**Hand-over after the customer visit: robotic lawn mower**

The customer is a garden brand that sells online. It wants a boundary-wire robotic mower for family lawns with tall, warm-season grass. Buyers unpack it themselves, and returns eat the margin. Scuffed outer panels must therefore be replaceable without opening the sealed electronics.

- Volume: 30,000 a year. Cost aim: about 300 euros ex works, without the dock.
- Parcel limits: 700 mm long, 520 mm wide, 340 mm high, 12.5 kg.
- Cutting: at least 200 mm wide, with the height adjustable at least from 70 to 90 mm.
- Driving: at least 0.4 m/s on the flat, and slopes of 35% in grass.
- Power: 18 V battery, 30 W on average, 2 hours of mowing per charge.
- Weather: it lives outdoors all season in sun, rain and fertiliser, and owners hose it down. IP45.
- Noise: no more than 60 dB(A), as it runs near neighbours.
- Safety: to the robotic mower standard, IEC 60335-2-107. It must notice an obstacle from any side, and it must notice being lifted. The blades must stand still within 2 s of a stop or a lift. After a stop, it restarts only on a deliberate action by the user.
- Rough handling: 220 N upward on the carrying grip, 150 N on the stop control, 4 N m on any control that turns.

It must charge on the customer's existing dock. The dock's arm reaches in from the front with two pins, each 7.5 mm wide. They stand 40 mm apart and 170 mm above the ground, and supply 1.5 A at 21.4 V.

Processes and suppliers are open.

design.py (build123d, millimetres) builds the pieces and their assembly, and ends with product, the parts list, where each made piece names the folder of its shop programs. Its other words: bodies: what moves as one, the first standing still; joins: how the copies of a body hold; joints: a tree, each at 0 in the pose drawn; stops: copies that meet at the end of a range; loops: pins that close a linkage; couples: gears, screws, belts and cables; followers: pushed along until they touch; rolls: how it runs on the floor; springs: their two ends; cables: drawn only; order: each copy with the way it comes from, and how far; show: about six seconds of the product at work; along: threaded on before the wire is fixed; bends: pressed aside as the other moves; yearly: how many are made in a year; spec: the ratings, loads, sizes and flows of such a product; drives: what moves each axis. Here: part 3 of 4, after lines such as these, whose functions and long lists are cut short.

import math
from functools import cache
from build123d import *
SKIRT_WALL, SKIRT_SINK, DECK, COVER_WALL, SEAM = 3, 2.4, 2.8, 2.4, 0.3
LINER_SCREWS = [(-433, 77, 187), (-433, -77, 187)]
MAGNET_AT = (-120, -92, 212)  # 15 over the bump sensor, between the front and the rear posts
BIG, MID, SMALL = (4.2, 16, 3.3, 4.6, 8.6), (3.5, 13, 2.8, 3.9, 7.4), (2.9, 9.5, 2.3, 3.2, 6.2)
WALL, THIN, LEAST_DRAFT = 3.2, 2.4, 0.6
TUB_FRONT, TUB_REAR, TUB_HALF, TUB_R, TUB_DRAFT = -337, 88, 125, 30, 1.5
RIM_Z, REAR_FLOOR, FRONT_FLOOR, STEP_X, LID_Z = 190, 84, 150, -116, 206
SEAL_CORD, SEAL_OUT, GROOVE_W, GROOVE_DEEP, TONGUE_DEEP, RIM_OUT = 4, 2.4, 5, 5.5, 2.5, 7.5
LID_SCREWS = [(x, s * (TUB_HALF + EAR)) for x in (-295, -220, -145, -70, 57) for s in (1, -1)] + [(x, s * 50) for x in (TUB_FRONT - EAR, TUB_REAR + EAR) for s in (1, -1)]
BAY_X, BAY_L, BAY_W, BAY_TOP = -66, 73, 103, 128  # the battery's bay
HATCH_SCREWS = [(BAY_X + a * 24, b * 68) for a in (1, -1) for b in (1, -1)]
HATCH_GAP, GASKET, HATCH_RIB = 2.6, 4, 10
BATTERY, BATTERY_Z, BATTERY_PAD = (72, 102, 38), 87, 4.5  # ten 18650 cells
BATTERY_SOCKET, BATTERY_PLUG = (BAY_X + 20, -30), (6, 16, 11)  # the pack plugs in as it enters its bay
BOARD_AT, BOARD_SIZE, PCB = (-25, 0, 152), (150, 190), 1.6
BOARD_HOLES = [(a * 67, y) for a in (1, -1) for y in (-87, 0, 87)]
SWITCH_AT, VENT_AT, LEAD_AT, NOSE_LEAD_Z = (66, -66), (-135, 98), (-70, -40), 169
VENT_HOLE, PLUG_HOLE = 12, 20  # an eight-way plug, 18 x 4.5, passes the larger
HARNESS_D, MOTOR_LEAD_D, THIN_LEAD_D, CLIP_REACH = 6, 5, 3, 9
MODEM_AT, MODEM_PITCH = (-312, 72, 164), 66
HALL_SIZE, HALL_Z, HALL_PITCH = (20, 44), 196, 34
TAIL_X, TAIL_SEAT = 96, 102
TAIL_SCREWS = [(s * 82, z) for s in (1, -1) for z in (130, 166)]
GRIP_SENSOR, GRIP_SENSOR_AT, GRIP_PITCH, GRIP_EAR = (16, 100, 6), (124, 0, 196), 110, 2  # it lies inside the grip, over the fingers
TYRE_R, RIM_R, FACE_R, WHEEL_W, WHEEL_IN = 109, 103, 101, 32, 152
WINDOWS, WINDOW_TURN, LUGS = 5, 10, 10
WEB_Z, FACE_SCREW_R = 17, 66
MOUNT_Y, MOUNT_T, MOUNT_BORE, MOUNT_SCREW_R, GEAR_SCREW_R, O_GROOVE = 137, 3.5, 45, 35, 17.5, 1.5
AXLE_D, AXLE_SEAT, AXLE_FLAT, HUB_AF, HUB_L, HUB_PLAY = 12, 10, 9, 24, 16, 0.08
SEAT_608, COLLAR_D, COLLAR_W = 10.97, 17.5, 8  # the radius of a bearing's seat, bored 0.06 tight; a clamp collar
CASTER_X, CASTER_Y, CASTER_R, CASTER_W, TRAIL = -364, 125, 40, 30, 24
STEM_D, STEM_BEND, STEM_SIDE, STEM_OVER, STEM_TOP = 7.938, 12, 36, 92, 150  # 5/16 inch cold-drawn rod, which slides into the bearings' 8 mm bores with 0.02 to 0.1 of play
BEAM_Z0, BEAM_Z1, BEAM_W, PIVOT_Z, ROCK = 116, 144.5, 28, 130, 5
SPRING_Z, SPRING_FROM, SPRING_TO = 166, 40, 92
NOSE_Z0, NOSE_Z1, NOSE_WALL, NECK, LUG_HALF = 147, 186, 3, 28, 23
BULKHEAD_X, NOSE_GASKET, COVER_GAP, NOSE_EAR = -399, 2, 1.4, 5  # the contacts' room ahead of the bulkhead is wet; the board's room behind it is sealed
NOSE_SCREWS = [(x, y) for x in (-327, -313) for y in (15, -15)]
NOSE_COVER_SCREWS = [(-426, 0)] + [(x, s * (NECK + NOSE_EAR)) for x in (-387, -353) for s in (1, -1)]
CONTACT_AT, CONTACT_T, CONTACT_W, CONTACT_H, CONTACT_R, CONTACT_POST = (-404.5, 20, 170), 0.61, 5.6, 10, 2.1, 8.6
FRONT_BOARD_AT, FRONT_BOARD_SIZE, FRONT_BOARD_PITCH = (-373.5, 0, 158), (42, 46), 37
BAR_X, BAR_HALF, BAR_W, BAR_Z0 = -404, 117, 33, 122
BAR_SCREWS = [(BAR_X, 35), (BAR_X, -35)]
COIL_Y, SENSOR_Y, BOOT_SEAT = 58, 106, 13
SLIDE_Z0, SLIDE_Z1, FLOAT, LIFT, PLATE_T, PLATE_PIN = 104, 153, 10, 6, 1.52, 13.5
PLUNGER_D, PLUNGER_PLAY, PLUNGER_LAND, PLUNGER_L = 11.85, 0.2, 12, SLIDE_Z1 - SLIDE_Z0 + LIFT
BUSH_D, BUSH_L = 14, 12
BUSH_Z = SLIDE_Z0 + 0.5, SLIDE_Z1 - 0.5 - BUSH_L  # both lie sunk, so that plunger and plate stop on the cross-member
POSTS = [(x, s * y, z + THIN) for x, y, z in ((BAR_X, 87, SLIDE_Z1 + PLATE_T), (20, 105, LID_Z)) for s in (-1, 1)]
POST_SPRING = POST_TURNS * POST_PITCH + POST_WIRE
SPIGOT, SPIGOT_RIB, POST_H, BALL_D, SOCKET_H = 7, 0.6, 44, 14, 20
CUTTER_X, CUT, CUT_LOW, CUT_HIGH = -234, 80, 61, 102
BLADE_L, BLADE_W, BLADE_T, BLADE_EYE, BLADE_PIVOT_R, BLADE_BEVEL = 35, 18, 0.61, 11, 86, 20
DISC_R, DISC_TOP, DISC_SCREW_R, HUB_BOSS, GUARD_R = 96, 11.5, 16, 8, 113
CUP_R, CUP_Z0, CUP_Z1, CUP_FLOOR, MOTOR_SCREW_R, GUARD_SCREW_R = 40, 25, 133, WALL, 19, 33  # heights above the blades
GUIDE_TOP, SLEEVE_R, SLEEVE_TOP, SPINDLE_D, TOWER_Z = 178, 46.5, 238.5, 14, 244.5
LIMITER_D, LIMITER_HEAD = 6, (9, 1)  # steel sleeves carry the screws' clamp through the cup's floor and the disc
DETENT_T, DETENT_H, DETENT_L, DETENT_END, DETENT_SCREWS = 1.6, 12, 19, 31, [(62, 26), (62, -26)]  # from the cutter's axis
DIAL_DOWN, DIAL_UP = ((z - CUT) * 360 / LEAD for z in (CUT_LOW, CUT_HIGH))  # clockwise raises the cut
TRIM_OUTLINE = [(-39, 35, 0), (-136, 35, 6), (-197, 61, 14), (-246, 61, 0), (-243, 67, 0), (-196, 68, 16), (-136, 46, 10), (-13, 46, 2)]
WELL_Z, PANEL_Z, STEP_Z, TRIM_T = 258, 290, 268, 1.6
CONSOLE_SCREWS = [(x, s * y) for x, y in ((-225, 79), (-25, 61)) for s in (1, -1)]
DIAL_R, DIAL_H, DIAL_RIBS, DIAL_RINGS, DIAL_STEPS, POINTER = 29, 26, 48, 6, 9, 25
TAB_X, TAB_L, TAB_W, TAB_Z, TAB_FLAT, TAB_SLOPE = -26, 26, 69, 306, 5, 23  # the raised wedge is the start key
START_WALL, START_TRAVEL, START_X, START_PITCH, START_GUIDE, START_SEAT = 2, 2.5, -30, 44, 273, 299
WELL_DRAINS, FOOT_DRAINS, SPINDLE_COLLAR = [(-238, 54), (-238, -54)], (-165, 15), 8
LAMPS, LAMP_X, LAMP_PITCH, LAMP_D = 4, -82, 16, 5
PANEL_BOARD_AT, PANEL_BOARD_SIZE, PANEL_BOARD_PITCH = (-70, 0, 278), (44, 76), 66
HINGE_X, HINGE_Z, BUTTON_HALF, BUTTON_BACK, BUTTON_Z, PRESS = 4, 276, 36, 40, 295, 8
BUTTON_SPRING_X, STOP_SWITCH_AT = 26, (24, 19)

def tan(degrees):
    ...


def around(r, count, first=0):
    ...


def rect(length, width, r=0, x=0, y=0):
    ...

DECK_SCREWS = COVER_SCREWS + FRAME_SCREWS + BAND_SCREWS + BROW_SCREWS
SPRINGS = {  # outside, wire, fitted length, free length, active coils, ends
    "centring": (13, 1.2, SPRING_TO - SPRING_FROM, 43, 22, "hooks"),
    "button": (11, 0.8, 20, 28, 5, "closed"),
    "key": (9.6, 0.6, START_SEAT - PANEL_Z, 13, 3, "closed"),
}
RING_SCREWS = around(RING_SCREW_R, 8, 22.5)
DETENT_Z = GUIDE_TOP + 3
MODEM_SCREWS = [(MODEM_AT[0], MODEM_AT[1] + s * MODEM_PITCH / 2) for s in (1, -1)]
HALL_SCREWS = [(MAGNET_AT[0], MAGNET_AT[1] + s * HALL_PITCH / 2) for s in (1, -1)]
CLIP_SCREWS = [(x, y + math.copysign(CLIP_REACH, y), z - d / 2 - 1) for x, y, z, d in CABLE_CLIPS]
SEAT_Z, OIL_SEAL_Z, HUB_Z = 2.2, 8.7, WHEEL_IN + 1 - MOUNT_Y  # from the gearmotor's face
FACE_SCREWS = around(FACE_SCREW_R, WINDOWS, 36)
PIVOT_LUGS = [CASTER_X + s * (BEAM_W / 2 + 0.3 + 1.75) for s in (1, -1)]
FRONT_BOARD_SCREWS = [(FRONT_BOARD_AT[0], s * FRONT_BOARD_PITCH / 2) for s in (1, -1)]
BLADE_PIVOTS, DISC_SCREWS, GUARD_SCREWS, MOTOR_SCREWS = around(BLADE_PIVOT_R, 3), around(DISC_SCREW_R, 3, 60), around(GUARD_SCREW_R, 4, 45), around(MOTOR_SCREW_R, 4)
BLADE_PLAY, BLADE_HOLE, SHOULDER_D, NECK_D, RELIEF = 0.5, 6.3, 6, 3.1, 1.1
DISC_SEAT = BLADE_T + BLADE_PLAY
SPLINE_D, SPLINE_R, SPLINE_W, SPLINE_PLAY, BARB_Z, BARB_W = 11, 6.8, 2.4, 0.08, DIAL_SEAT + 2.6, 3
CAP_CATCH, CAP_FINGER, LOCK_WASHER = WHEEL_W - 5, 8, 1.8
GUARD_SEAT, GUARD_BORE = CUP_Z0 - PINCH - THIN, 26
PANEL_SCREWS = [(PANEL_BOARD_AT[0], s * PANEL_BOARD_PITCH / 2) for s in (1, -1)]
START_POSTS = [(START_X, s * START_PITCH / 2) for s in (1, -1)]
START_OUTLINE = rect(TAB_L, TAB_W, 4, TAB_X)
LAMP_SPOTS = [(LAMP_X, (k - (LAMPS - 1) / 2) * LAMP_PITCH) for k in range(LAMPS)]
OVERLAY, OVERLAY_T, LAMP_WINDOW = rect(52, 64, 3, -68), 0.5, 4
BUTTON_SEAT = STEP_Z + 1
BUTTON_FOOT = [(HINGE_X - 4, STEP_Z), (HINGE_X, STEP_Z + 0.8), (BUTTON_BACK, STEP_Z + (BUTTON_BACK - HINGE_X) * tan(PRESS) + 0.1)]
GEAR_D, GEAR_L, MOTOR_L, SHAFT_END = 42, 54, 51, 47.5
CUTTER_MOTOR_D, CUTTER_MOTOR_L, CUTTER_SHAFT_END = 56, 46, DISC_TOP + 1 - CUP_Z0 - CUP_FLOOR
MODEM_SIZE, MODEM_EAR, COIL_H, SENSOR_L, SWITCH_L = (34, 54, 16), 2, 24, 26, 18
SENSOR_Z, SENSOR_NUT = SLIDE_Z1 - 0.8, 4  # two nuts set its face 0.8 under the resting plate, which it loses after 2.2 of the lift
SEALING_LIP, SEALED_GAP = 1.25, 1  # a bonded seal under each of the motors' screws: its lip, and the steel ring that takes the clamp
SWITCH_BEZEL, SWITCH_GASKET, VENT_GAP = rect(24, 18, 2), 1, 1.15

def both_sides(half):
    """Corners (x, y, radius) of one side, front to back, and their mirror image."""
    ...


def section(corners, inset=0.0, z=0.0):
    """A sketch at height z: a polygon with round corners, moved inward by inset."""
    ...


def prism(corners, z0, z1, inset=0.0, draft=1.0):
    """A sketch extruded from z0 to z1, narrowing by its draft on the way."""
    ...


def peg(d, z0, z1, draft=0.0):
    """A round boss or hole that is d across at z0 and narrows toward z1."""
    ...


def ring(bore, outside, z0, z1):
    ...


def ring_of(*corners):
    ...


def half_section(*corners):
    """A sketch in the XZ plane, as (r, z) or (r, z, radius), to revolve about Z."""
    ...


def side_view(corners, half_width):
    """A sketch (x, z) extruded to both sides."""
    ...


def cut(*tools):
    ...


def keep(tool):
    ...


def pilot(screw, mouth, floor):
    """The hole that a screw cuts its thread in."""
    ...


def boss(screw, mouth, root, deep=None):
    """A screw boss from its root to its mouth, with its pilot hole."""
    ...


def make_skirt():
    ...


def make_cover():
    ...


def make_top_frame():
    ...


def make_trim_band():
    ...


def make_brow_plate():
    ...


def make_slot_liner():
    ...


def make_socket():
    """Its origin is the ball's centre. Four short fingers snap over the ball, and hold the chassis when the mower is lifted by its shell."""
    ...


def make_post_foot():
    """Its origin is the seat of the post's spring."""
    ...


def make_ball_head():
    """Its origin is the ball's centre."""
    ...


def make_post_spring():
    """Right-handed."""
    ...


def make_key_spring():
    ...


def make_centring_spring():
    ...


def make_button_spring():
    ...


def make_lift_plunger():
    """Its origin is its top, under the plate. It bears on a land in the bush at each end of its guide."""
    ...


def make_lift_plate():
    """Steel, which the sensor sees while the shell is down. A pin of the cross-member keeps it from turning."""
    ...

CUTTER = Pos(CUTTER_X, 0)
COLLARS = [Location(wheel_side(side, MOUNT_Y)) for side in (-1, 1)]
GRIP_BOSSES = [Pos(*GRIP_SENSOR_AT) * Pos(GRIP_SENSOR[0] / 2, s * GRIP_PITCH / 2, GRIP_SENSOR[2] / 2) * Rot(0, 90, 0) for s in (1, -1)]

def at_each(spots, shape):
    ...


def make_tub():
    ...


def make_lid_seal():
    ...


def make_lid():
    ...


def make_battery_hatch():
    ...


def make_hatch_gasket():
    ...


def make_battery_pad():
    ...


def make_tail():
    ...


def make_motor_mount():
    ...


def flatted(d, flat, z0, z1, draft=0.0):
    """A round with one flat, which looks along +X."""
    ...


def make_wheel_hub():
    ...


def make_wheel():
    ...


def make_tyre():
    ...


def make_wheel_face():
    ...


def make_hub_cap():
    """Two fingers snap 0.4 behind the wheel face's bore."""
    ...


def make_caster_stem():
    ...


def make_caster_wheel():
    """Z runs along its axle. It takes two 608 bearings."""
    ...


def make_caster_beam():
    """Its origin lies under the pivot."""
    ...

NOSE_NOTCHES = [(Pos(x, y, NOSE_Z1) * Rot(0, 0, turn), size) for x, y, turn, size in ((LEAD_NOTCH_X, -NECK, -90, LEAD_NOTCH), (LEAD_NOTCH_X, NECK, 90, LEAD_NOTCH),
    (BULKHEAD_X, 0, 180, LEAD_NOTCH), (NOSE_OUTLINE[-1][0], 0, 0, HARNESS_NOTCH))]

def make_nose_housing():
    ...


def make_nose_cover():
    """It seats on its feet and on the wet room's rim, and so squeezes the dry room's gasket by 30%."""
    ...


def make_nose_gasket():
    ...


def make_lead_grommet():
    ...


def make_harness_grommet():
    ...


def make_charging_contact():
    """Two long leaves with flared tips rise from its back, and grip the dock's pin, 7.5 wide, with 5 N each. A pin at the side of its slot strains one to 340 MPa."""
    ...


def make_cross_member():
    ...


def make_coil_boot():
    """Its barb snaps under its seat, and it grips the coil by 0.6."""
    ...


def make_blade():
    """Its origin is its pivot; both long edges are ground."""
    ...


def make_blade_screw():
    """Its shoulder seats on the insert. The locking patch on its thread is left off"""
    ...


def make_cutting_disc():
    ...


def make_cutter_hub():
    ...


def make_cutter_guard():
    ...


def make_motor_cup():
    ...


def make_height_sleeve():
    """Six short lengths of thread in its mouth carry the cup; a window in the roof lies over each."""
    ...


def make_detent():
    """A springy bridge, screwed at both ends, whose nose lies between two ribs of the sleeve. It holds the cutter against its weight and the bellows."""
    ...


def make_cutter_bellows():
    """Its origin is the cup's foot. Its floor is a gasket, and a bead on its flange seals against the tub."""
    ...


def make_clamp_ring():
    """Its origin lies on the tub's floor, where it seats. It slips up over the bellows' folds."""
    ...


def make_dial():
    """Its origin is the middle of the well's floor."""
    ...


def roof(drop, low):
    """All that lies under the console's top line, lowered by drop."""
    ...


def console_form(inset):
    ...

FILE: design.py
def make_console():
    under = PANEL_Z - THIN
    with BuildPart() as console:
        add(console_form(0))
        for x, y in CONSOLE_SCREWS:
            add(prism(rect(14, 16, 4, x, y - math.copysign(3, y)), LID_Z, LID_Z + WALL, draft=0))
            cut(Pos(x, y) * peg(MID[3], LID_Z, LID_Z + WALL))
        cut(console_form(THIN))
        add(CUTTER * peg(2 * SPLINE_R + 9.4, WELL_Z - 1, WELL_Z + SPINDLE_COLLAR, 1))  # keeps rain from the spindle; it leaves by the well's slots and the foot's notches
        cut(CUTTER * peg(2 * SPLINE_R + 5.5, WELL_Z - THIN, WELL_Z + SPINDLE_COLLAR, 0.6), *at_each(WELL_DRAINS, prism(rect(14, 3.4, 1.2), WELL_Z - THIN, WELL_Z, draft=0)),
            *[prism(rect(14, 200, 0, x), LID_Z, LID_Z + 3, draft=10) for x in FOOT_DRAINS])
        with Locations(CUTTER):
            with PolarLocations(DIAL_R + 7, DIAL_STEPS, POINTER - DIAL_UP, DIAL_UP - DIAL_DOWN, endpoint=True):  # the ticks of the height scale
                cut(prism(rect(6, 1.2), WELL_Z - 0.4, WELL_Z, draft=0))
        cut(prism(OVERLAY, PANEL_Z - OVERLAY_T, PANEL_Z, -0.2, 0))
        with Locations(*LAMP_SPOTS):
            cut(peg(LAMP_D + 0.2, under, PANEL_Z), peg(LAMP_D + 1.4, PANEL_Z - OVERLAY_T - 0.6, PANEL_Z))
        with Locations(*PANEL_SCREWS):
            boss(SMALL, PANEL_BOARD_AT[2] + PCB, under + 1, 8.4)
        with Locations(*START_POSTS):  # the start key's guides
            add(peg(11.4, under + 1, START_GUIDE, 0.6))
            cut(peg(MID[4] + 0.25, START_GUIDE, PANEL_Z, -0.5))
        cut(Pos(TAB_X, 0) * peg(12.15, under, PANEL_Z))
        for side in (1, -1):  # cheeks for the stop button's pin
            add(Pos(0, side * (BUTTON_HALF + 2.2)) * side_view([(HINGE_X - 9, STEP_Z - 1), (HINGE_X - 5, HINGE_Z + 5, 4), (HINGE_X + 5, HINGE_Z + 5, 4),
                (HINGE_X + 9, STEP_Z - 1)], 1.8))
        cut(Plane.XZ * Pos(HINGE_X, HINGE_Z) * peg(3.1, -45, 45))
        with Locations((BUTTON_SPRING_X, 0)):
            add([peg(13, STEP_Z - 1, BUTTON_SEAT), peg(9, STEP_Z - 1, STEP_Z + 5, 3)])
            cut(peg(5, STEP_Z - THIN, STEP_Z + 3, 3))
        cut(Pos(*STOP_SWITCH_AT) * peg(12.15, STEP_Z - THIN, STEP_Z))
    return console.part


def start_form(inset, low, drop=0.0):
    """A steep front and a narrow crest, from which the top falls toward the stop button."""
    front, crest = TAB_X - TAB_L / 2, TAB_Z - inset - drop
    knee = front + TAB_FLAT - inset * tan(TAB_SLOPE / 2)
    profile = [(front - 1, low - 1), (front - 1, crest), (knee, crest, 4), (knee + TAB_L, crest - TAB_L * tan(TAB_SLOPE)), (knee + TAB_L, low - 3)]
    return prism(START_OUTLINE, low, TAB_Z, inset, 6) & side_view(profile, TAB_W)


def make_console_trim():
    """A plinth on it fills the gap under the start key."""
    low, high = PANEL_Z + 1, PANEL_Z + 5.5
    with BuildPart() as trim:
        add(prism(both_sides(TRIM_OUTLINE), WELL_Z, TAB_Z, draft=0))
        keep(roof(-TRIM_T, LID_Z) - roof(0, LID_Z - 1))
        add((prism(START_OUTLINE, low, high, START_WALL + 0.3, 6) - prism(START_OUTLINE, high, low, START_WALL + 2.2)) & start_form(START_WALL, low - 1, START_TRAVEL + 0.3))
        cut(Pos(TAB_X, 0) * peg(15.4, PANEL_Z, TAB_Z), *at_each(START_POSTS, peg(SPRINGS["key"][0] + 0.8, PANEL_Z, TAB_Z)))
    return trim.part


def make_start_key():
    """Pressed, its rim meets the trim. Washers under its two posts end its way back."""
    foot = PANEL_Z + TRIM_T + START_TRAVEL
    seats = [prism(rect(1.4, span, 0, *spot), START_SEAT, TAB_Z, draft=-1) for spot, span in (*[(post, SPRINGS["key"][0]) for post in START_POSTS], ((TAB_X, 0), 6))]
    with BuildPart() as key:
        add(start_form(0, foot))
        cut(start_form(START_WALL, foot))
        posts = at_each(START_POSTS, peg(MID[4] - 0.1, START_GUIDE, TAB_Z, -0.5))
        add([part & (start_form(START_WALL / 2, foot) + prism(START_OUTLINE, foot, START_GUIDE)) for part in posts + seats])  # ribs seat the springs and press the switch
        cut(*at_each(START_POSTS, pilot(MID, START_GUIDE, START_SEAT + 2.4)))
    return key.part


def make_overlay():
    with BuildPart() as overlay:
        with BuildSketch():
            add(section(OVERLAY))
            with Locations(*LAMP_SPOTS):
                Circle(LAMP_WINDOW / 2, mode=Mode.SUBTRACT)
        extrude(amount=OVERLAY_T)
    return overlay.part


def button_form(inset):
    outline = rect(BUTTON_BACK - HINGE_X + 9, 2 * BUTTON_HALF, 5, (BUTTON_BACK + HINGE_X - 9) / 2)
    with BuildPart() as form:
        add(prism(outline, STEP_Z - bool(inset), BUTTON_Z, inset, 2))
        keep(side_view([(-20, STEP_Z - 2), (-20, BUTTON_Z - 22 - inset * 1.2), (14, BUTTON_Z - 2 - inset * 1.05, 8), (BUTTON_BACK - 6, BUTTON_Z - 2 - inset, 6),
            (BUTTON_BACK + 4, BUTTON_Z - 8 - inset * 1.2), (BUTTON_BACK + 4, STEP_Z - 2)], 50))
        bevel = [(BUTTON_HALF + 2, STEP_Z - 2, 0), (BUTTON_HALF + 2, BUTTON_Z - 9 - inset * 1.41, 0), (BUTTON_HALF - 8, BUTTON_Z + 1 - inset * 1.41, 0)]
        keep(Plane.YZ * prism([*bevel, *[(-y, z, r) for y, z, r in bevel[::-1]]], -20, BUTTON_BACK + 4, draft=0))  # its ends are bevelled
    return form.part

def make_stop_button():
    """Its toe rests on the console; pressed, its heel does."""
    under = BUTTON_Z - 2 - THIN
    with BuildPart() as button:
        add(button_form(0))
        cut(button_form(THIN))
        cut(side_view([*BUTTON_FOOT, (BUTTON_BACK + 1, STEP_Z - 1), (HINGE_X - 4, STEP_Z - 1)], 50))
        cut(Plane.XZ * Pos(HINGE_X, HINGE_Z) * peg(3.2, -45, 45))
        with Locations((BUTTON_SPRING_X, 0)):
            add([peg(13, under + 1, BUTTON_SEAT + SPRINGS["button"][2]), peg(8.6, under + 1, under - 5, 3)])
            cut(peg(5, under - 5, under, 3))
        add(prism(rect(8, 2, 0, *STOP_SWITCH_AT), under + 1, STEP_Z + 12))  # presses the switch
    return button.part


# ---------------------------------------------------------------- boards
def bare_board(size, holes):
    with BuildPart() as board:
        with BuildSketch():
            RectangleRounded(*size, 2)
            with Locations(*holes):
                Circle(SMALL[3] / 2, mode=Mode.SUBTRACT)
        extrude(amount=PCB)
    return board.part


def pair(pitch):
    return [(0, -pitch / 2), (0, pitch / 2)]


def make_main_board():
    return bare_board(BOARD_SIZE, BOARD_HOLES)


def make_front_board():
    return bare_board(FRONT_BOARD_SIZE, pair(FRONT_BOARD_PITCH))


def make_bump_board():
    return bare_board(HALL_SIZE, pair(HALL_PITCH))


def make_panel_board():
    return bare_board(PANEL_BOARD_SIZE, pair(PANEL_BOARD_PITCH))


# ---------------------------------------------------------------- bought parts
def turned(*corners):
    with BuildPart() as part:
        revolve(half_section(*corners), Axis.Z)
    return part.part


def make_tapping_screw(screw):
    d, length = screw[:2]
    r, high = round(d * 0.95, 2), d * 0.83
    with BuildPart() as part:
        add(turned((0, -length), (0.1 * d, -length), (d / 2, 0.8 * d - length), (d / 2, 0), (r, 0), (r, 0.58 * high), (0.65 * r, high), (0, high)))
        with PolarLocations(0, 2, 0, 180):  # cross recess
            cut(prism(rect(d, d / 4), high, high - 0.4 * d, draft=0))
    return part.part


def make_machine_screw(length, button=False):
    """M4, to ISO 4762 or ISO 7380. The locking patch on its thread is left off"""
    head = [(3.8, 0), (3.8, 0.4), (3.4, 0.9), (1.6, 2.2), (0, 2.2)] if button else [(3.5, 0), (3.5, 3.6), (3.1, 4), (0, 4)]
    with BuildPart() as screw:
        add(turned((0, -length), (1.55, -length), (2, 0.5 - length), (2, 0), *head))
        cut(prism(around((2.5 if button else 3) / math.sqrt(3), 6), head[-1][1], head[-1][1] * 0.45, draft=0))
    return screw.part


def make_lock_nut():
    with BuildPart() as nut:
        add([prism(around(13 / math.sqrt(3), 6), 0, 6.8, draft=0), peg(12.2, 6.8, 9.2, 20)])
        cut(peg(8, 0, 9.2))
    return nut.part


def make_ring(bore, outside, z0, z1):
    with BuildPart() as part:
        add(ring(bore, outside, z0, z1))
    return part.part


def make_bearing(bore, between_rings, outside, width):
    """Inner and outer ring; the seals lie sunk, so that a shoulder touches one ring only."""
    r, land, R = between_rings / 2 + 0.05, outside / 2 - 1.4, outside / 2
    return make_ring(bore, between_rings, 0, width), turned((r, 0.3), (land, 0.3), (land, 0), (R, 0), (R, width), (land, width), (land, width - 0.3), (r, width - 0.3))


def make_shaft_seal(shaft, outside, width=4):
    """DIN 3760: the rubber case is 0.25 over its bore."""
    r, R = shaft / 2, (outside + 0.25) / 2
    return turned((r, width - 1), (r + 1, width), (R, width), (R, 0.4), (R - 0.4, 0), (R - 1.2, 0), (R - 1.2, width - 1.2), (r + 1.6, width - 1.2), (r + 1.2, 0.8), (r, 0.8))


def make_o_ring(bore, cord):
    with BuildPart() as part:
        Torus((bore + cord) / 2, cord / 2)
    return part.part


def make_headed_pin(d, length):
    r = d / 2
    return turned((0, 0.3 * d), (1.5 * r, 0.3 * d, 0.1 * d), (1.5 * r, 0), (r, 0), (r, 0.1 * d - length), (0.8 * r, -length), (0, -length))


def make_magnet():
    return turned((0, 0), (4.85, 0), (5, 0.2), (5, 2.8), (4.85, 3), (0, 3))


def make_push_on_clip(shaft=STEM_D):
    r = shaft / 2
    return turned((r, 0), (r + 1.2, 0), (r + 3.5, 0.9), (r + 3.5, 1.3), (r + 1.1, 0.5), (r, 1.2))


def make_clamp_collar():
    with BuildPart() as collar:
        add(ring(STEM_D, COLLAR_D, 0, COLLAR_W))
        cut(prism(rect(COLLAR_D / 2, 1, 0, -COLLAR_D / 2), 0, COLLAR_W, draft=0))
        add(Plane.XZ * Pos(-6.2, COLLAR_W / 2) * peg(2.8, -1, 1))  # its screw, across the slit
    return collar.part


def make_limiter():
    """Its origin is the seat of its head."""
    r, (head, high) = LIMITER_D / 2, LIMITER_HEAD
    return turned((2.15, -WALL), (r - 0.3, -WALL), (r, 0.5 - WALL), (r, 0), (head / 2, 0), (head / 2, high), (2.15, high))


def make_grip_sensor():
    length, width, high = GRIP_SENSOR
    with BuildPart() as sensor:
        add([prism(rect(length, width, 2), 0, high, draft=0), Plane.YZ * prism(rect(GRIP_PITCH + 7, high, 2, 0, high / 2), length / 2 - GRIP_EAR, length / 2, draft=0)])
        cut(*[Plane.YZ * Pos(y, high / 2) * peg(SMALL[3], 0, length) for _, y in pair(GRIP_PITCH)])
    return sensor.part


def make_cable_clip(d):
    """Its origin is the seat of its screw; the cable runs along X."""
    with BuildPart() as clip:
        add([prism(rect(8, CLIP_REACH + 4, 0, 0, (4 - CLIP_REACH) / 2), 0, 2, draft=0), Plane.YZ * Pos(-CLIP_REACH, d / 2 + 1) * peg(d + 2.2, -4, 4)])
        cut(Plane.YZ * Pos(-CLIP_REACH, d / 2 + 1) * peg(d, -4, 4), peg(MID[3], 0, 2))
    return clip.part


def make_battery_socket():
    """Its origin lies on the bay's roof."""
    length, width, high = BATTERY_PLUG
    with BuildPart() as socket:
        add([prism(rect(length + 7, width + 7), -1.5, 0, draft=0), prism(rect(length + 4, width + 4), 0, high + 2, draft=0)])
        for side in (1, -1):
            add(side_view([(side * (length / 2 + 1), WALL + 0.1), (side * (length / 2 + 2.8), WALL + 0.1), (side * (length / 2 + 2), WALL + 4),
                (side * (length / 2 + 1), WALL + 4)], 3))
        cut(prism(rect(length + 0.4, width + 0.4), -1.5, high - 2, draft=0), prism(rect(length + 3, width + 3), -1.5, 0, draft=41))
    return socket.part


def make_grommet(hole, lead):
    """The harness maker threads it on before he crimps the plug, which then passes the hole ahead of it."""
    r, bore = hole / 2, lead / 2 - 0.2
    waist = r + round((r - bore) / 7, 1)  # the hole squeezes its wall by an eighth
    return turned((bore, 2), (r + 1.4, 2), (r + 2.4, 0), (waist, 0), (waist, -WALL), (waist + 0.7, -WALL), (r - 0.6, -WALL - 1.8), (bore, -WALL - 1.8))


def make_vent():
    r = VENT_HOLE / 2
    return turned((0, 6), (r + 2.5, 6, 1), (r + 2.5, VENT_GAP), (r, VENT_GAP), (r, -WALL), (r + 0.4, -WALL), (r - 0.5, -WALL - 3), (r - 1.5, -WALL - 3), (r - 1.5, 2), (0, 2))


def make_gearmotor():
    """Planetary gearbox, motor and the cap over its Hall sensors, behind the face at z = 0."""
    r, back = GEAR_D / 2, -GEAR_L - MOTOR_L
    with BuildPart() as case:
        add(turned((AXLE_D / 2 + 0.1, 2), (12.5, 2), (12.5, 0), (r, 0), (r, -GEAR_L), (r - 2, -GEAR_L), (r - 2, -GEAR_L - 2), (r, -GEAR_L - 2), (r, back + 12),
            (r - 1, back + 11), (r - 1, back, 2), (0, back), (0, -16.2), (AXLE_D / 2 + 0.1, -16.2)))
        with PolarLocations(GEAR_SCREW_R, 4):
            cut(peg(4, 0, -9))
    return case.part


def make_gearmotor_shaft():
    """12 h6, which slides into the bearing, then a flatted seat and an M8 thread."""
    with BuildPart() as shaft:
        add(turned((0, -16), (AXLE_D / 2 - 0.005, -16), (AXLE_D / 2 - 0.005, HUB_Z - 0.4), (AXLE_D / 2 - 0.4, HUB_Z), (4, HUB_Z), (4, SHAFT_END - 0.8), (3.2, SHAFT_END),
            (0, SHAFT_END)))
        end = HUB_Z + HUB_L - 0.5
        add(flatted(AXLE_SEAT, AXLE_FLAT + 0.02, HUB_Z, end) & ring_of((0, HUB_Z), (AXLE_SEAT, HUB_Z), (AXLE_SEAT, end - 10), (AXLE_SEAT / 2 - 0.6, end), (0, end)))
    return shaft.part


def make_cutter_motor():
    r = CUTTER_MOTOR_D / 2
    with BuildPart() as motor:
        add(turned((4.1, 0), (r, 0), (r, 12), (r - 0.5, 12.5), (r - 0.5, CUTTER_MOTOR_L - 3, 2), (10, CUTTER_MOTOR_L - 3), (9, CUTTER_MOTOR_L), (0, CUTTER_MOTOR_L),
            (0, 38.2), (4.1, 38.2)))
        with Locations(*MOTOR_SCREWS):
            cut(peg(4, 0, 8))
    return motor.part


def make_cutter_shaft():
    with BuildPart() as shaft:
        end = CUTTER_SHAFT_END
        add(turned((0, end), (3.4, end), (4, end + 1), (4, 38), (0, 38)))
        cut(side_view([(2.6, end), (3, end + 0.7), (3, end + 8.7), (4.2, end + 10.7), (4.2, end)], 4), peg(4, end, end + 10))  # the flat runs out in a ramp, for the seal's lip
    return shaft.part


def make_battery():
    """Two rows of five cells in shrink sleeve, between two end plates."""
    length, width, high = BATTERY
    with BuildPart() as pack:
        with BuildSketch(Plane.YZ):
            with Locations((0, high / 2)):
                with GridLocations((width - 19.4) / 4, high - 19.4, 5, 2):
                    Circle(9.7)
                Rectangle(width - 8, high - 8)
        extrude(amount=length / 2, both=True)
        for x in (-length / 2, length / 2 - 4):
            add(Plane.YZ * prism(rect(width + 0.4, high, 4, 0, high / 2), x, x + 4, draft=0))
        keep(prism(rect(length, width + 0.4, 3.5), 0, high, draft=0))
        add(prism(rect(*BATTERY_PLUG[:2], 0, BATTERY_SOCKET[0] - BAY_X, BATTERY_SOCKET[1]), high - 5, high + BATTERY_PLUG[2], draft=0))
        chamfer(pack.edges().group_by(Axis.Z)[-1], 1)
    return pack.part


def make_modem():
    with BuildPart() as modem:
        add([prism(rect(*MODEM_SIZE[:2], 4), 0, MODEM_SIZE[2], draft=2), prism(rect(10, MODEM_PITCH + 8, 3), 0, MODEM_EAR, draft=0)])
        add(prism(rect(25, 25, 2, 0, -10), MODEM_SIZE[2], MODEM_SIZE[2] + 4, draft=0))  # satellite antenna
        with Locations(*pair(MODEM_PITCH)):
            cut(peg(SMALL[3], 0, MODEM_EAR))
    return modem.part


def make_pickup_coil():
    return turned((0, 0), (5.5, 0), (6, 0.6), (6, COIL_H - 4), (7, COIL_H - 4), (7, COIL_H, 1), (0, COIL_H))


def make_lift_sensor():
    return turned((0, 0), (3.6, 0), (4, 0.4), (4, SENSOR_L - 3), (2.5, SENSOR_L), (0, SENSOR_L))


def make_sensor_nut():
    with BuildPart() as nut:
        add(prism(around(13 / math.sqrt(3), 6), 0, SENSOR_NUT, draft=0))
        cut(peg(8, 0, SENSOR_NUT))
    return nut.part


def make_light_pipe():
    """Its head is shut in between the console and the overlay."""
    return turned((0, -8), (2.1, -8), (LAMP_D / 2, -7.4), (LAMP_D / 2, -0.6), (LAMP_D / 2 + 0.6, -0.6), (LAMP_D / 2 + 0.6, 0), (1.9, 0), (1.9, OVERLAY_T), (0, OVERLAY_T + 0.3))


def make_plunger_switch():
    return turned((0, -SWITCH_L), (5.5, -SWITCH_L), (6, 0.5 - SWITCH_L), (6, -THIN - 3), (6.45, -THIN - 0.1), (6, -THIN - 0.1), (6, 0), (7.5, 0), (7.5, 2), (5, 5),
        (3.1, 5), (3.1, -4), (0, -4))


def make_switch_plunger(high=12):
    return turned((0, -0.5), (3, -0.5), (3, high, 1.5), (0, high))


def make_switch_gasket():
    with BuildPart() as gasket:
        add(prism(SWITCH_BEZEL, 0, SWITCH_GASKET, draft=0))
        cut(prism(rect(19, 12.7), 0, SWITCH_GASKET, draft=0))
    return gasket.part


def make_rocker_switch():
    with BuildPart() as switch:
        add([prism(SWITCH_BEZEL, 0, 2, draft=0), prism(rect(19, 12.7), 0, -11, draft=0), side_view([(-8.3, 2), (8.3, 2), (8.3, 5.1), (0, 3.1), (-8.3, 2.2)], 5)])
        catch = -WALL - 0.8 * SWITCH_GASKET
        for side in (1, -1):  # a terminal and a barb at each end
            add([prism(rect(0.8, 4.8, 0, side * 3.5), -11, -17, draft=0), side_view([(side * 9, catch), (side * 10.1, catch), (side * 9.5, catch - 4), (side * 9, catch - 4)], 3)])
    return switch.part


# ---------------------------------------------------------------- where things stand; of each pair the left one comes first
SIDES = (-1, 1)
FLIP = Rot(180, 0, 0)
ALONG_X, ALONG_Y = Rot(0, 90, 0), Rot(-90, 0, 0)
SHAFTS = [mount * Rot(0, 0, -WINDOW_TURN) for mount in COLLARS]
WHEELS = [shaft * Pos(0, 0, WHEEL_IN - MOUNT_Y) for shaft in SHAFTS]
HEAD = Pos(CUTTER_X, 0, CUT)
BLADES = [HEAD * Rot(0, 0, 120 * k) * Pos(BLADE_PIVOT_R, 0) for k in range(len(BLADE_PIVOTS))]
STEMS = [Pos(CASTER_X, side * CASTER_Y) for side in SIDES]
CASTERS = [stem * Pos(TRAIL, 0, CASTER_R) * ALONG_Y for stem in STEMS]
SWIVEL_SEATS = [stem * Pos(0, 0, z) for stem in STEMS for z in (BEAM_Z0, BEAM_Z1 - 7)]
CASTER_SEATS = [caster * Pos(0, 0, z) for caster in CASTERS for z in (-CASTER_W / 2, CASTER_W / 2 - 7)]
PLUNGERS = [Pos(x, y, SLIDE_Z1) * Rot(0, 0, 180 * (y < 0)) for x, y, z in POSTS[:2]]
BALLS = [(x, y, z + POST_H) for x, y, z in POSTS]
MOTOR_WASHERS = [mount * Pos(*spot, MOUNT_T) for mount in COLLARS for spot in around(GEAR_SCREW_R, 4)] + [HEAD * Pos(*spot, CUP_Z0 - LIMITER_HEAD[1]) * FLIP for spot in MOTOR_SCREWS]
WALL_LEAN = (RIM_Z - NOSE_LEAD_Z) * tan(TUB_DRAFT)
NOSE_GROMMETS = [wall * Location(Plane.YZ) for wall, _ in NOSE_NOTCHES]


def from_above(spots, z=0):
    return [Pos(spot[0], spot[1], z + sum(spot[2:])) for spot in spots]


def from_below(spots, z=0):
    return [place * FLIP for place in from_above(spots, z)]


if __name__ == "__main__":
    big_screw, mid_screw, small_screw = (make_tapping_screw(screw) for screw in (BIG, MID, SMALL))
    cap_screw, button_screw = make_machine_screw(10), make_machine_screw(12, button=True)
    seal_ring, seal_lip = make_ring(5.4, 7, 0, SEALED_GAP), make_ring(4, 5.4, (SEALED_GAP - SEALING_LIP) / 2, (SEALED_GAP + SEALING_LIP) / 2)
    axle_inner, axle_outer = make_bearing(12, 14.9, 21, 5)
    stem_inner, stem_outer = make_bearing(8, 12.5, 22, 7)
    socket, ball_head, post_spring, lift_plunger, lift_plate, key_spring = make_socket(), make_ball_head(), make_post_spring(), make_lift_plunger(), make_lift_plate(), make_key_spring()
    gearmotor, gearmotor_shaft, motor_mount, wheel_hub, axle_seal, o_ring = make_gearmotor(), make_gearmotor_shaft(), make_motor_mount(), make_wheel_hub(), make_shaft_seal(12, 21), make_o_ring(45, 2)
    wheel, tyre, wheel_face, hub_cap, washer, lock_nut = make_wheel(), make_tyre(), make_wheel_face(), make_hub_cap(), make_ring(8.4, 16, 0, 1.6), make_lock_nut()
    caster_stem, caster_wheel, clip, spacer, centring_spring = make_caster_stem(), make_caster_wheel(), make_push_on_clip(), make_ring(8.1, 11, 0,
        BEAM_Z1 - BEAM_Z0 - 14), make_centring_spring()
    contact, coil_boot, pickup_coil, lift_sensor, grommet = make_charging_contact(), make_coil_boot(), make_pickup_coil(), make_lift_sensor(), make_grommet(PLUG_HOLE, HARNESS_D)
    light_pipe, sensor_nut, post_foot, lead_grommet = make_light_pipe(), make_sensor_nut(), make_post_foot(), make_lead_grommet()
    clamp_collar, caster_spacer = make_clamp_collar(), make_ring(8.1, 11, 7 - CASTER_W / 2, CASTER_W / 2 - 7)
    blade, blade_screw, insert, limiter = make_blade(), make_blade_screw(), make_ring(4, 5, -6, 0), make_limiter()
    plunger_switch, key_washer = make_plunger_switch(), make_ring(4.3, 9, 0, 0.8)
    guide_bush = make_ring(PLUNGER_D + PLUNGER_PLAY, BUSH_D, 0, BUSH_L)

    assembly = Compound(children=[
        Pos() * make_tub(),  # Tub-1
        Pos(0, 0, RIM_Z - GROOVE_DEEP + SEAL_CORD / 2) * make_lid_seal(),  # Lid seal-1
        Pos() * make_lid(),  # Lid-1
        *[place * big_screw for place in from_above(LID_SCREWS, RIM_Z + WALL)],  # Lid screw
        Pos(*VENT_AT, LID_Z) * make_vent(),  # Vent-1
        Pos(*VENT_AT, LID_Z + VENT_GAP / 2) * make_o_ring(VENT_HOLE, 1.5),  # Vent seal-1
        Pos(*LEAD_AT, LID_Z) * grommet,  # Grommet-1
        Pos(TUB_FRONT + WALL_LEAN, 0, NOSE_LEAD_Z) * Rot(0, -90, 0) * grommet,  # Grommet-2
        Pos(TUB_REAR - WALL_LEAN, 0, NOSE_LEAD_Z) * ALONG_X * make_grommet(VENT_HOLE, THIN_LEAD_D),  # Grip grommet-1
        Pos(*CLIP_SCREWS[0]) * Rot(0, 0, 180) * make_cable_clip(HARNESS_D),  # Harness clip-1
        Pos(*CLIP_SCREWS[1]) * make_cable_clip(MOTOR_LEAD_D),  # Lead clip-1
        *[place * mid_screw for place in from_above(CLIP_SCREWS, 2)],  # Clip screw
        Pos(*BATTERY_SOCKET, BAY_TOP) * make_battery_socket(),  # Battery socket-1
        Pos() * make_tail(),  # Tail-1
        *[Pos(TAIL_SEAT + WALL, y, z) * ALONG_X * big_screw for y, z in TAIL_SCREWS],  # Tail screw
        Pos(*GRIP_SENSOR_AT) * make_grip_sensor(),  # Grip sensor-1
        *[place * Pos(0, 0, -GRIP_EAR) * FLIP * small_screw for place in GRIP_BOSSES],  # Grip sensor screw
        Pos(BAY_X, 0, BATTERY_Z) * make_battery(),  # Battery-1
        Pos(BAY_X - 12, 0, BATTERY_Z + BATTERY[2]) * make_battery_pad(),  # Battery pad-1
        Pos(BAY_X, 0, REAR_FLOOR - HATCH_GAP) * make_hatch_gasket(),  # Hatch gasket-1
        Pos() * make_battery_hatch(),  # Battery hatch-1
        *[place * big_screw for place in from_below(HATCH_SCREWS, REAR_FLOOR - HATCH_GAP - WALL)],  # Hatch screw
        Pos(*SWITCH_AT, REAR_FLOOR - 0.8 * SWITCH_GASKET) * Rot(180, 0, 90) * make_rocker_switch(),  # Main switch-1
        Pos(*SWITCH_AT, REAR_FLOOR) * Rot(180, 0, 90) * make_switch_gasket(),  # Switch gasket-1
        Pos(*BOARD_AT) * make_main_board(),  # Main board-1
        *[Pos(*BOARD_AT) * place * small_screw for place in from_above(BOARD_HOLES, PCB)],  # Main board screw
        Pos(*MODEM_AT) * make_modem(),  # Modem-1
        *[place * small_screw for place in from_above(MODEM_SCREWS, MODEM_AT[2] + MODEM_EAR)],  # Modem screw
        Pos(*MAGNET_AT[:2], HALL_Z - PCB) * make_bump_board(),  # Bump board-1
        *[place * small_screw for place in from_below(HALL_SCREWS, HALL_Z - PCB)],  # Bump board screw

        *[mount * gearmotor for mount in COLLARS],  # Gearmotor
        *[shaft * gearmotor_shaft for shaft in SHAFTS],  # Gearmotor shaft
        *[mount * motor_mount for mount in COLLARS],  # Motor mount
        *[mount * place * cap_screw for mount in COLLARS for place in from_above(around(GEAR_SCREW_R, 4), MOUNT_T + SEALED_GAP)],  # Gearmotor screw
        *[place * seal_ring for place in MOTOR_WASHERS],  # Bonded seal ring
        *[place * seal_lip for place in MOTOR_WASHERS],  # Bonded seal lip
        *[mount * place * big_screw for mount in COLLARS for place in from_above(around(MOUNT_SCREW_R, 4, 45), MOUNT_T)],  # Mount screw
        *[mount * Pos(0, 0, -O_GROOVE / 2) * o_ring for mount in COLLARS],  # Mount seal
        *[mount * Pos(0, 0, SEAT_Z) * axle_outer for mount in COLLARS],  # Axle bearing outer ring
        *[mount * Pos(0, 0, SEAT_Z) * axle_inner for mount in COLLARS],  # Axle bearing inner ring
        *[mount * Pos(0, 0, OIL_SEAL_Z) * axle_seal for mount in COLLARS],  # Axle seal
        *[shaft * Pos(0, 0, HUB_Z) * wheel_hub for shaft in SHAFTS],  # Wheel hub
        *[place * wheel for place in WHEELS],  # Wheel
        *[place * tyre for place in WHEELS],  # Tyre
        *[place * wheel_face for place in WHEELS],  # Wheel face
        *[place * spot * mid_screw for place in WHEELS for spot in from_below(FACE_SCREWS, WEB_Z)],  # Wheel face screw
        *[place * Pos(0, 0, WEB_Z + 3) * washer for place in WHEELS],  # Wheel washer
        *[place * Pos(0, 0, WEB_Z + 4.6) * lock_nut for place in WHEELS],  # Wheel nut
        *[place * hub_cap for place in WHEELS],  # Hub cap

        HEAD * make_motor_cup(),  # Motor cup-1
        HEAD * Pos(0, 0, CUP_Z0 + CUP_FLOOR) * make_cutter_motor(),  # Cutter motor-1
        HEAD * Pos(0, 0, CUP_Z0 + CUP_FLOOR) * make_cutter_shaft(),  # Cutter shaft-1
        *[HEAD * place * limiter for place in from_below(MOTOR_SCREWS, CUP_Z0)],  # Cup limiter
        *[HEAD * place * button_screw for place in from_below(MOTOR_SCREWS, CUP_Z0 - LIMITER_HEAD[1] - SEALED_GAP)],  # Cutter motor screw
        HEAD * Pos(0, 0, CUP_Z0 + 1.5) * FLIP * make_shaft_seal(8, 16),  # Cutter seal-1
        CUTTER * make_height_sleeve(),  # Height sleeve-1
        CUTTER * make_detent(),  # Detent-1
        *[CUTTER * place * mid_screw for place in from_above(DETENT_SCREWS, DETENT_Z + DETENT_T)],  # Detent screw
        CUTTER * Pos(0, 0, TOWER_Z) * make_shaft_seal(SPINDLE_D, 22),  # Spindle seal-1
        CUTTER * Pos(0, 0, WELL_Z) * make_dial(),  # Dial-1
        HEAD * Pos(0, 0, CUP_Z0) * make_cutter_bellows(),  # Cutter bellows-1
        CUTTER * Pos(0, 0, FRONT_FLOOR) * make_clamp_ring(),  # Clamp ring-1
        *[CUTTER * place * mid_screw for place in from_below(RING_SCREWS, FRONT_FLOOR - WALL)],  # Clamp ring screw
        HEAD * make_cutter_guard(),  # Cutter guard-1
        *[HEAD * place * mid_screw for place in from_below(GUARD_SCREWS, GUARD_SEAT)],  # Guard screw
        HEAD * make_cutter_hub(),  # Cutter hub-1
        HEAD * Pos(0, 0, DISC_TOP - 2) * make_ring(4.4, 7.6, -LOCK_WASHER, 0),  # Hub lock washer-1
        HEAD * Pos(0, 0, DISC_TOP - 2 - LOCK_WASHER) * FLIP * cap_screw,  # Hub screw-1
        HEAD * make_cutting_disc(),  # Cutting disc-1
        *[HEAD * place * limiter for place in from_below(DISC_SCREWS, DISC_TOP - WALL)],  # Disc limiter
        *[HEAD * place * button_screw for place in from_below(DISC_SCREWS, DISC_TOP - WALL - LIMITER_HEAD[1])],  # Disc screw
        *[place * Pos(0, 0, DISC_SEAT) * FLIP * insert for place in BLADES],  # Blade insert
        *[place * blade for place in BLADES],  # Blade
        *[place * blade_screw for place in BLADES],  # Blade screw

        Pos() * make_nose_housing(),  # Nose housing-1
        *[place * big_screw for place in from_below(NOSE_SCREWS, NOSE_Z0)],  # Nose screw
        *[place * lead_grommet for place in NOSE_GROMMETS[:3]],  # Lead grommet
        NOSE_GROMMETS[3] * make_harness_grommet(),  # Harness grommet-1
        Pos(0, 0, NOSE_Z1) * make_nose_gasket(),  # Nose gasket-1
        Pos() * make_nose_cover(),  # Nose cover-1
        *[place * mid_screw for place in from_above(NOSE_COVER_SCREWS, NOSE_Z1 + COVER_GAP + THIN)],  # Nose cover screw
        *[Pos(CONTACT_AT[0], side * CONTACT_AT[1], CONTACT_AT[2]) * Rot(0, -90, 0) * contact for side in SIDES],  # Charging contact
        Pos(*FRONT_BOARD_AT) * make_front_board(),  # Front board-1
        *[place * small_screw for place in from_above(FRONT_BOARD_SCREWS, FRONT_BOARD_AT[2] + PCB)],  # Front board screw
        Pos() * make_cross_member(),  # Cross-member-1
        *[place * big_screw for place in from_above(BAR_SCREWS, NOSE_Z0 + NOSE_WALL)],  # Cross-member screw
        *[Pos(BAR_X, side * COIL_Y, NOSE_Z0) * coil_boot for side in SIDES],  # Coil boot
        *[Pos(BAR_X, side * COIL_Y, NOSE_Z0 - BOOT_SEAT) * pickup_coil for side in SIDES],  # Pickup coil
        *[Pos(BAR_X, side * SENSOR_Y, SENSOR_Z) * FLIP * lift_sensor for side in SIDES],  # Lift sensor
        *[Pos(BAR_X, side * SENSOR_Y, z) * sensor_nut for z in (NOSE_Z0 - WALL - SENSOR_NUT, NOSE_Z0) for side in SIDES],  # Sensor nut
        *[place * lift_plunger for place in PLUNGERS],  # Lift plunger
        *[place * lift_plate for place in PLUNGERS],  # Lift plate
        *[Pos(x, y, z) * guide_bush for z in BUSH_Z for x, y, _ in POSTS[:2]],  # Guide bush

        Pos(CASTER_X, 0) * make_caster_beam(),  # Caster beam-1
        Pos(PIVOT_LUGS[0] + 1.8, 0, PIVOT_Z) * ALONG_X * make_headed_pin(STEM_D, 39),  # Beam pin-1
        Pos(PIVOT_LUGS[1] - 1.8, 0, PIVOT_Z) * ALONG_X * FLIP * clip,  # Beam clip-1
        *[Pos(CASTER_X, side * SPRING_FROM, SPRING_Z) * Rot(-90 * side, 0, 0) * centring_spring for side in SIDES],  # Centring spring
        *[stem * caster_stem for stem in STEMS],  # Caster stem
        *[place * stem_outer for place in SWIVEL_SEATS],  # Swivel bearing outer ring
        *[place * stem_inner for place in SWIVEL_SEATS],  # Swivel bearing inner ring
        *[stem * Pos(0, 0, BEAM_Z0 + 7) * spacer for stem in STEMS],  # Swivel spacer
        *[stem * Pos(0, 0, BEAM_Z0 - COLLAR_W) * clamp_collar for stem in STEMS],  # Swivel collar
        *[stem * Pos(0, 0, BEAM_Z1) * clip for stem in STEMS],  # Swivel clip
        *[place * caster_wheel for place in CASTERS],  # Caster wheel
        *[place * stem_outer for place in CASTER_SEATS],  # Caster bearing outer ring
        *[place * stem_inner for place in CASTER_SEATS],  # Caster bearing inner ring
        *[caster * caster_spacer for caster in CASTERS],  # Caster spacer
        *[caster * Pos(0, 0, CASTER_W / 2) * clamp_collar for caster in CASTERS],  # Caster collar
        *[caster * Pos(0, 0, -CASTER_W / 2) * FLIP * clip for caster in CASTERS],  # Caster clip

        Pos() * make_console(),  # Console-1
        *[place * mid_screw for place in from_above(CONSOLE_SCREWS, LID_Z + WALL)],  # Console screw
        Pos() * make_console_trim(),  # Console trim-1
        Pos() * make_start_key(),  # Start key-1
        *[place * key_spring for place in from_above(START_POSTS, PANEL_Z)],  # Key spring
        *[place * key_washer for place in from_below(START_POSTS, START_GUIDE)],  # Key washer
        *[place * mid_screw for place in from_below(START_POSTS, START_GUIDE - 0.8)],  # Key screw
        Pos(TAB_X, 0, PANEL_Z) * plunger_switch,  # Start switch-1
        Pos(TAB_X, 0, PANEL_Z) * make_switch_plunger(START_SEAT - PANEL_Z),  # Start switch plunger-1
        Pos(0, 0, PANEL_Z - OVERLAY_T) * make_overlay(),  # Overlay-1
        *[place * light_pipe for place in from_above(LAMP_SPOTS, PANEL_Z - OVERLAY_T)],  # Light pipe
        Pos(*PANEL_BOARD_AT) * make_panel_board(),  # Panel board-1
        *[place * small_screw for place in from_below(PANEL_SCREWS, PANEL_BOARD_AT[2])],  # Panel board screw
        Pos() * make_stop_button(),  # Stop button-1
        Pos(HINGE_X, -BUTTON_HALF - 4, HINGE_Z) * ALONG_Y * FLIP * make_headed_pin(3, 83),  # Button pin-1
        Pos(HINGE_X, BUTTON_HALF + 4, HINGE_Z) * ALONG_Y * make_push_on_clip(3),  # Button clip-1
        Pos(BUTTON_SPRING_X, 0, BUTTON_SEAT) * make_button_spring(),  # Button spring-1
        Pos(*STOP_SWITCH_AT, STEP_Z) * plunger_switch,  # Stop switch-1
        Pos(*STOP_SWITCH_AT, STEP_Z) * make_switch_plunger(),  # Stop switch plunger-1

        *[Pos(*post) * post_foot for post in POSTS],  # Post foot
        *[Pos(*post) * mid_screw for post in POSTS],  # Post foot screw
        *[Pos(*post) * post_spring for post in POSTS],  # Post spring
        *[Pos(*ball) * ball_head for ball in BALLS],  # Ball head
        *[Pos(*ball) * socket for ball in BALLS],  # Socket
        *[place * mid_screw for place in from_above(BALLS, SOCKET_H + DECK)],  # Socket screw
        Pos() * make_skirt(),  # Skirt-1
        Pos() * make_cover(),  # Cover-1
        Pos() * make_top_frame(),  # Top frame-1
        Pos() * make_trim_band(),  # Trim band-1

        Pos() * make_brow_plate(),  # Brow plate-1
        Pos() * make_slot_liner(),  # Slot liner-1
        *[place * mid_screw for place in from_below(DECK_SCREWS + LINER_SCREWS, -DECK)],  # Shell screw
        Pos(*MAGNET_AT) * make_magnet(),  # Magnet-1
    ])


# ---------------------------------------------------------------- the product
HANDS = ("left", "right")
UP, DOWN, AHEAD, ASTERN = (0, 0, 1), (0, 0, -1), (-1, 0, 0), (1, 0, 0)
CORNERS = [f"{end} {HANDS[y > 0]} post" for end, (x, y, z) in zip(("front", "front", "rear", "rear"), POSTS)]
TILT = round(math.degrees(math.asin(FLOAT / (POST_H - POST_SPRING / 2))), 1)
SWING = 25  # of a socket on its ball
BLACK, CHARCOAL = "#202022 plastic", "#303032 plastic"


def copies(name, count, first=1):
    return [f"{name}-{first + k}" for k in range(count)]


def of(k, *names):
    """The copies that belong to the k-th of several like units. A name may come with its count in each."""
    counted = [(name, 1) if isinstance(name, str) else name for name in names]
    return [copy for name, count in counted for copy in copies(name, count, k * count + 1)]


def made(name, material, finish=BLACK, **more):
    return {name: {"folder": name.lower().replace(" ", "_").replace("-", "_"), "material": material, "finish": finish, **more}}


def bought(what, *names, **more):
    return {name: {"bought": what, **more} for name in names}


def bearing(size, place, *grams):
    rings = [bought(f"sealed ball bearing {size}", f"{place} bearing {which} ring", material="bearing steel 100Cr6", finish="steel", grams=g) for which,
        g in zip(("outer", "inner"), grams)]
    return rings[0] | rings[1]


def thread(start, end, male=False, d=4, pitch=0.7):
    return {"male": male, "d": d, "pitch": pitch, "from": start, "to": end}


def put(what, way=None, travel=30, **more):
    return {"put": [what] if isinstance(what, str) else what, **({"from": way, "travel": travel} if way else {}), **more}


def group(name, *steps):
    return {"group": name, "steps": list(steps)}


def hinge(name, on, at, axis, **more):
    return {"name": name, "type": "hinge", "on": on, "moves": name, "at": at, "axis": axis, **more}


def slide(name, on, at, low, high, **more):
    return {**hinge(name, on, at, UP, range=[low, high], **more), "type": "slide"}


def spring(copy, a, start, b, end):
    return {"copy": copy, "from": [a, start], "to": [b, end]}


def bonded_seals(k, way):
    return [put(of(4 * k + n, "Bonded seal ring", "Bonded seal lip"), way) for n in range(4)]


def wheel_order(k):
    out, back = (0, SIDES[k], 0), (0, -SIDES[k], 0)
    return [
        group(f"{HANDS[k]} drive", put(of(k, "Motor mount")), put(of(k, "Axle bearing outer ring", "Axle bearing inner ring"), back), put(of(k, "Axle seal"), out),
              put(of(k, "Gearmotor", "Gearmotor shaft"), back, 60), *bonded_seals(k, out), put(of(k, ("Gearmotor screw", 4)), out)),
        put(of(k, "Mount seal"), out), put(f"@{HANDS[k]} drive", out, 120), put(of(k, ("Mount screw", 4)), out)]


def tyre_order(k):
    out, back = (0, SIDES[k], 0), (0, -SIDES[k], 0)
    return [
        group(f"{HANDS[k]} rim", put(of(k, "Wheel")), put(of(k, "Tyre"), out, 40),  # the tyre is moulded onto the wheel, and comes with it
              put(of(k, "Wheel face"), out), put(of(k, ("Wheel face screw", WINDOWS)), back)),
        put(of(k, "Wheel hub"), out, 40), put(f"@{HANDS[k]} rim", out, 50), put(of(k, "Wheel washer"), out), put(of(k, "Wheel nut"), out), put(of(k, "Hub cap"), out)]


def caster_order(k):
    left, right = (0, -1, 0), (0, 1, 0)
    rings = lambda kind, n: of(2 * k + n, f"{kind} bearing outer ring", f"{kind} bearing inner ring")
    return [
        group(f"{HANDS[k]} roller", put(of(k, "Caster wheel")), put(rings("Caster", 0), left), put(of(k, "Caster spacer"), right), put(rings("Caster", 1), right)),
        group(f"{HANDS[k]} fork", put(of(k, "Caster stem")), put(of(k, "Caster collar"), left, 50), put(f"@{HANDS[k]} roller", left, 45),
            put(of(k, "Caster clip"), left), put(of(k, "Swivel collar"), UP, 50)),
        put(rings("Swivel", 0), DOWN), put(of(k, "Swivel spacer"), UP), put(rings("Swivel", 1), UP), put(f"@{HANDS[k]} fork", DOWN, 45), put(of(k, "Swivel clip"), UP)]


PIECES = {
    **made("Skirt", "ASA", CHARCOAL), **made("Cover", "ASA", "#9bdc28 plastic"), **made("Top frame", "ASA", "#38393c plastic"),
    **made("Trim band", "ASA", "#38393c plastic"), **made("Brow plate", "ASA", "#38393c plastic"), **made("Slot liner", "PC-ABS", "#101012 plastic"),
    **made("Socket", "acetal (POM)", flexible=True), **made("Ball head", "acetal (POM)"), **made("Lift plunger", "acetal (POM)"), **made("Post foot", "acetal (POM)"),
    **made("Lift plate", "galvanised steel DX51D", "zinc steel"),
    **made("Post spring", "stainless steel 304", "stainless steel"), **made("Key spring", "stainless steel 304", "stainless steel"),
    **made("Centring spring", "stainless steel 304", "stainless steel"), **made("Button spring", "stainless steel 304", "stainless steel"),
    **made("Tub", "PP-GF30"), **made("Lid", "PP-GF30"), **made("Lid seal", "silicone", "grey rubber"), **made("Tail", "PP-GF30", CHARCOAL),
    **made("Battery hatch", "PP-GF30"), **made("Hatch gasket", "foam", "black foam"), **made("Battery pad", "foam", "black foam"),
    **made("Motor mount", "aluminium A380", "aluminium"), **made("Wheel hub", "sintered steel", "steel"), **made("Wheel", "PP-GF30"), **made("Tyre", "TPE", "black rubber"),
    **made("Wheel face", "ASA", "#d2d4d6 plastic"), **made("Hub cap", "ASA", CHARCOAL),
    **made("Caster beam", "PA6-GF30"), **made("Caster stem", "stainless steel 304", "stainless steel"), **made("Caster wheel", "PP-GF30"),
    **made("Nose housing", "PA6-GF30"), **made("Nose cover", "PA6-GF30"), **made("Charging contact", "phosphor bronze", "nickel"),
    **made("Cross-member", "PA6-GF30"), **made("Coil boot", "rubber EPDM", "black rubber"),
    **made("Nose gasket", "foam", "black foam"), **made("Lead grommet", "rubber EPDM", "black rubber"), **made("Harness grommet", "rubber EPDM", "black rubber"),
    **made("Motor cup", "PA6-GF30"), **made("Height sleeve", "acetal (POM)", "white plastic"), **made("Detent", "acetal (POM)", "white plastic", flexible=True),
    **made("Cutter bellows", "rubber EPDM", "black rubber"), **made("Clamp ring", "PP-GF30"), **made("Cutter guard", "PP-GF30"),
    **made("Cutter hub", "aluminium A380", "aluminium", threads=[thread((*spot, DISC_TOP), (*spot, DISC_TOP + HUB_BOSS)) for spot in DISC_SCREWS]),
    **made("Cutting disc", "PA6-GF30"), **made("Blade", "stainless steel 420", "stainless steel"),
    **made("Blade screw", "bolt steel 23MnB4", "zinc steel", threads=[thread((0, 0, DISC_SEAT + RELIEF), (0, 0, DISC_SEAT + 7), male=True)]),
    **made("Console", "PC-ABS"), **made("Console trim", "PC-ABS", "#2a2a2c plastic"), **made("Overlay", "PET", "#18181a plastic"),
    **made("Dial", "ASA"), **made("Start key", "ASA", "#2a2a2c plastic"), **made("Stop button", "ASA", "#e02424 plastic"),
    **made("Main board", "FR4", "green"), **made("Front board", "FR4", "green"), **made("Bump board", "FR4", "green"), **made("Panel board", "FR4", "green"),
    **bought("TAPPING 4.2x16", "Lid screw", "Tail screw", "Hatch screw", "Mount screw", "Nose screw", "Cross-member screw"),
    **bought("TAPPING 3.5x13", "Wheel face screw", "Detent screw", "Guard screw", "Nose cover screw", "Console screw", "Key screw", "Socket screw", "Shell screw",
        "Post foot screw", "Clip screw", "Clamp ring screw"),
    **bought("TAPPING 2.9x9.5", "Main board screw", "Modem screw", "Bump board screw", "Grip sensor screw", "Front board screw", "Panel board screw"),
    **bought("ISO4762 M4x10", "Gearmotor screw", "Hub screw"), **bought("ISO7380 M4x12", "Cutter motor screw", "Disc screw"), **bought("INSERT M4x6", "Blade insert"),
    **bought("ISO7089 M8", "Wheel washer"), **bought("ISO7089 M4", "Key washer"), **bought("ISO7040 M8", "Wheel nut"),
    **bought("headed pin 5/16 inch x 39", "Beam pin", material="stainless steel 304", finish="stainless steel", grams=17),
    **bought("headed pin 3 x 83", "Button pin", material="stainless steel 304", finish="stainless steel", grams=5),
    **bought("push-on clip for a 3 mm shaft", "Button clip", material="stainless spring steel 301", finish="stainless steel", grams=0.2, flexible=True),
    **bearing("6801-2RS", "Axle", 4, 2), **bearing("608-2RS", "Swivel", 8, 4), **bearing("608-2RS", "Caster", 8, 4),
    **bought("ORING 45x2", "Mount seal"), **bought("ORING 12x1.5", "Vent seal"), **bought("MAGNET 10x3", "Magnet"),
    **bought("sealed rocker switch 19 x 13, IP67, 24 V 16 A", "Main switch", material="PA6", finish=BLACK, grams=5),
    **bought("shaft seal 12 x 21 x 4", "Axle seal", material="rubber NBR", finish="black rubber", grams=2),
    **bought("shaft seal 8 x 16 x 4", "Cutter seal", material="rubber NBR", finish="black rubber", grams=1),
    **bought("shaft seal 14 x 22 x 4, with dust lip", "Spindle seal", material="rubber NBR", finish="black rubber", grams=2),
    **bought("sealing grommet for a 20 mm hole and a 6 mm cable", "Grommet", material="rubber EPDM", finish="black rubber", grams=2.5),
    **bought("sealing grommet for a 12 mm hole and a 3 mm cable", "Grip grommet", material="rubber EPDM", finish="black rubber", grams=1),
    **bought("snap-in membrane vent for a 12 mm hole, IP67", "Vent", material="PA6", finish="grey plastic", grams=1),
    **bought("push-on clip for a 5/16 inch shaft", "Swivel clip", "Caster clip", "Beam clip", material="stainless spring steel 301", finish="stainless steel", grams=0.5,
        flexible=True),
    **bought("headed light pipe 5 x 8", "Light pipe", material="PC", finish="clear", grams=0.2),
    **bought("panel gasket for a rocker switch 19 x 13", "Switch gasket", material="rubber EPDM", finish="black rubber", grams=0.2),
    **bought("bonded seal M4, 7 x 1", "Bonded seal ring", material="steel", finish="zinc steel", grams=0.12),
    **bought("bonded seal M4, 7 x 1", "Bonded seal lip", material="rubber NBR", finish="black rubber", grams=0.02),
    **bought("wedge-locking washer pair M4, 4.4 x 7.6 x 1.8", "Hub lock washer", material="steel", finish="zinc steel", grams=0.4),
    **bought("clamp collar 5/16 inch, 17.5 x 8, with its screw", "Swivel collar", "Caster collar", material="stainless steel 304", finish="stainless steel", grams=11),
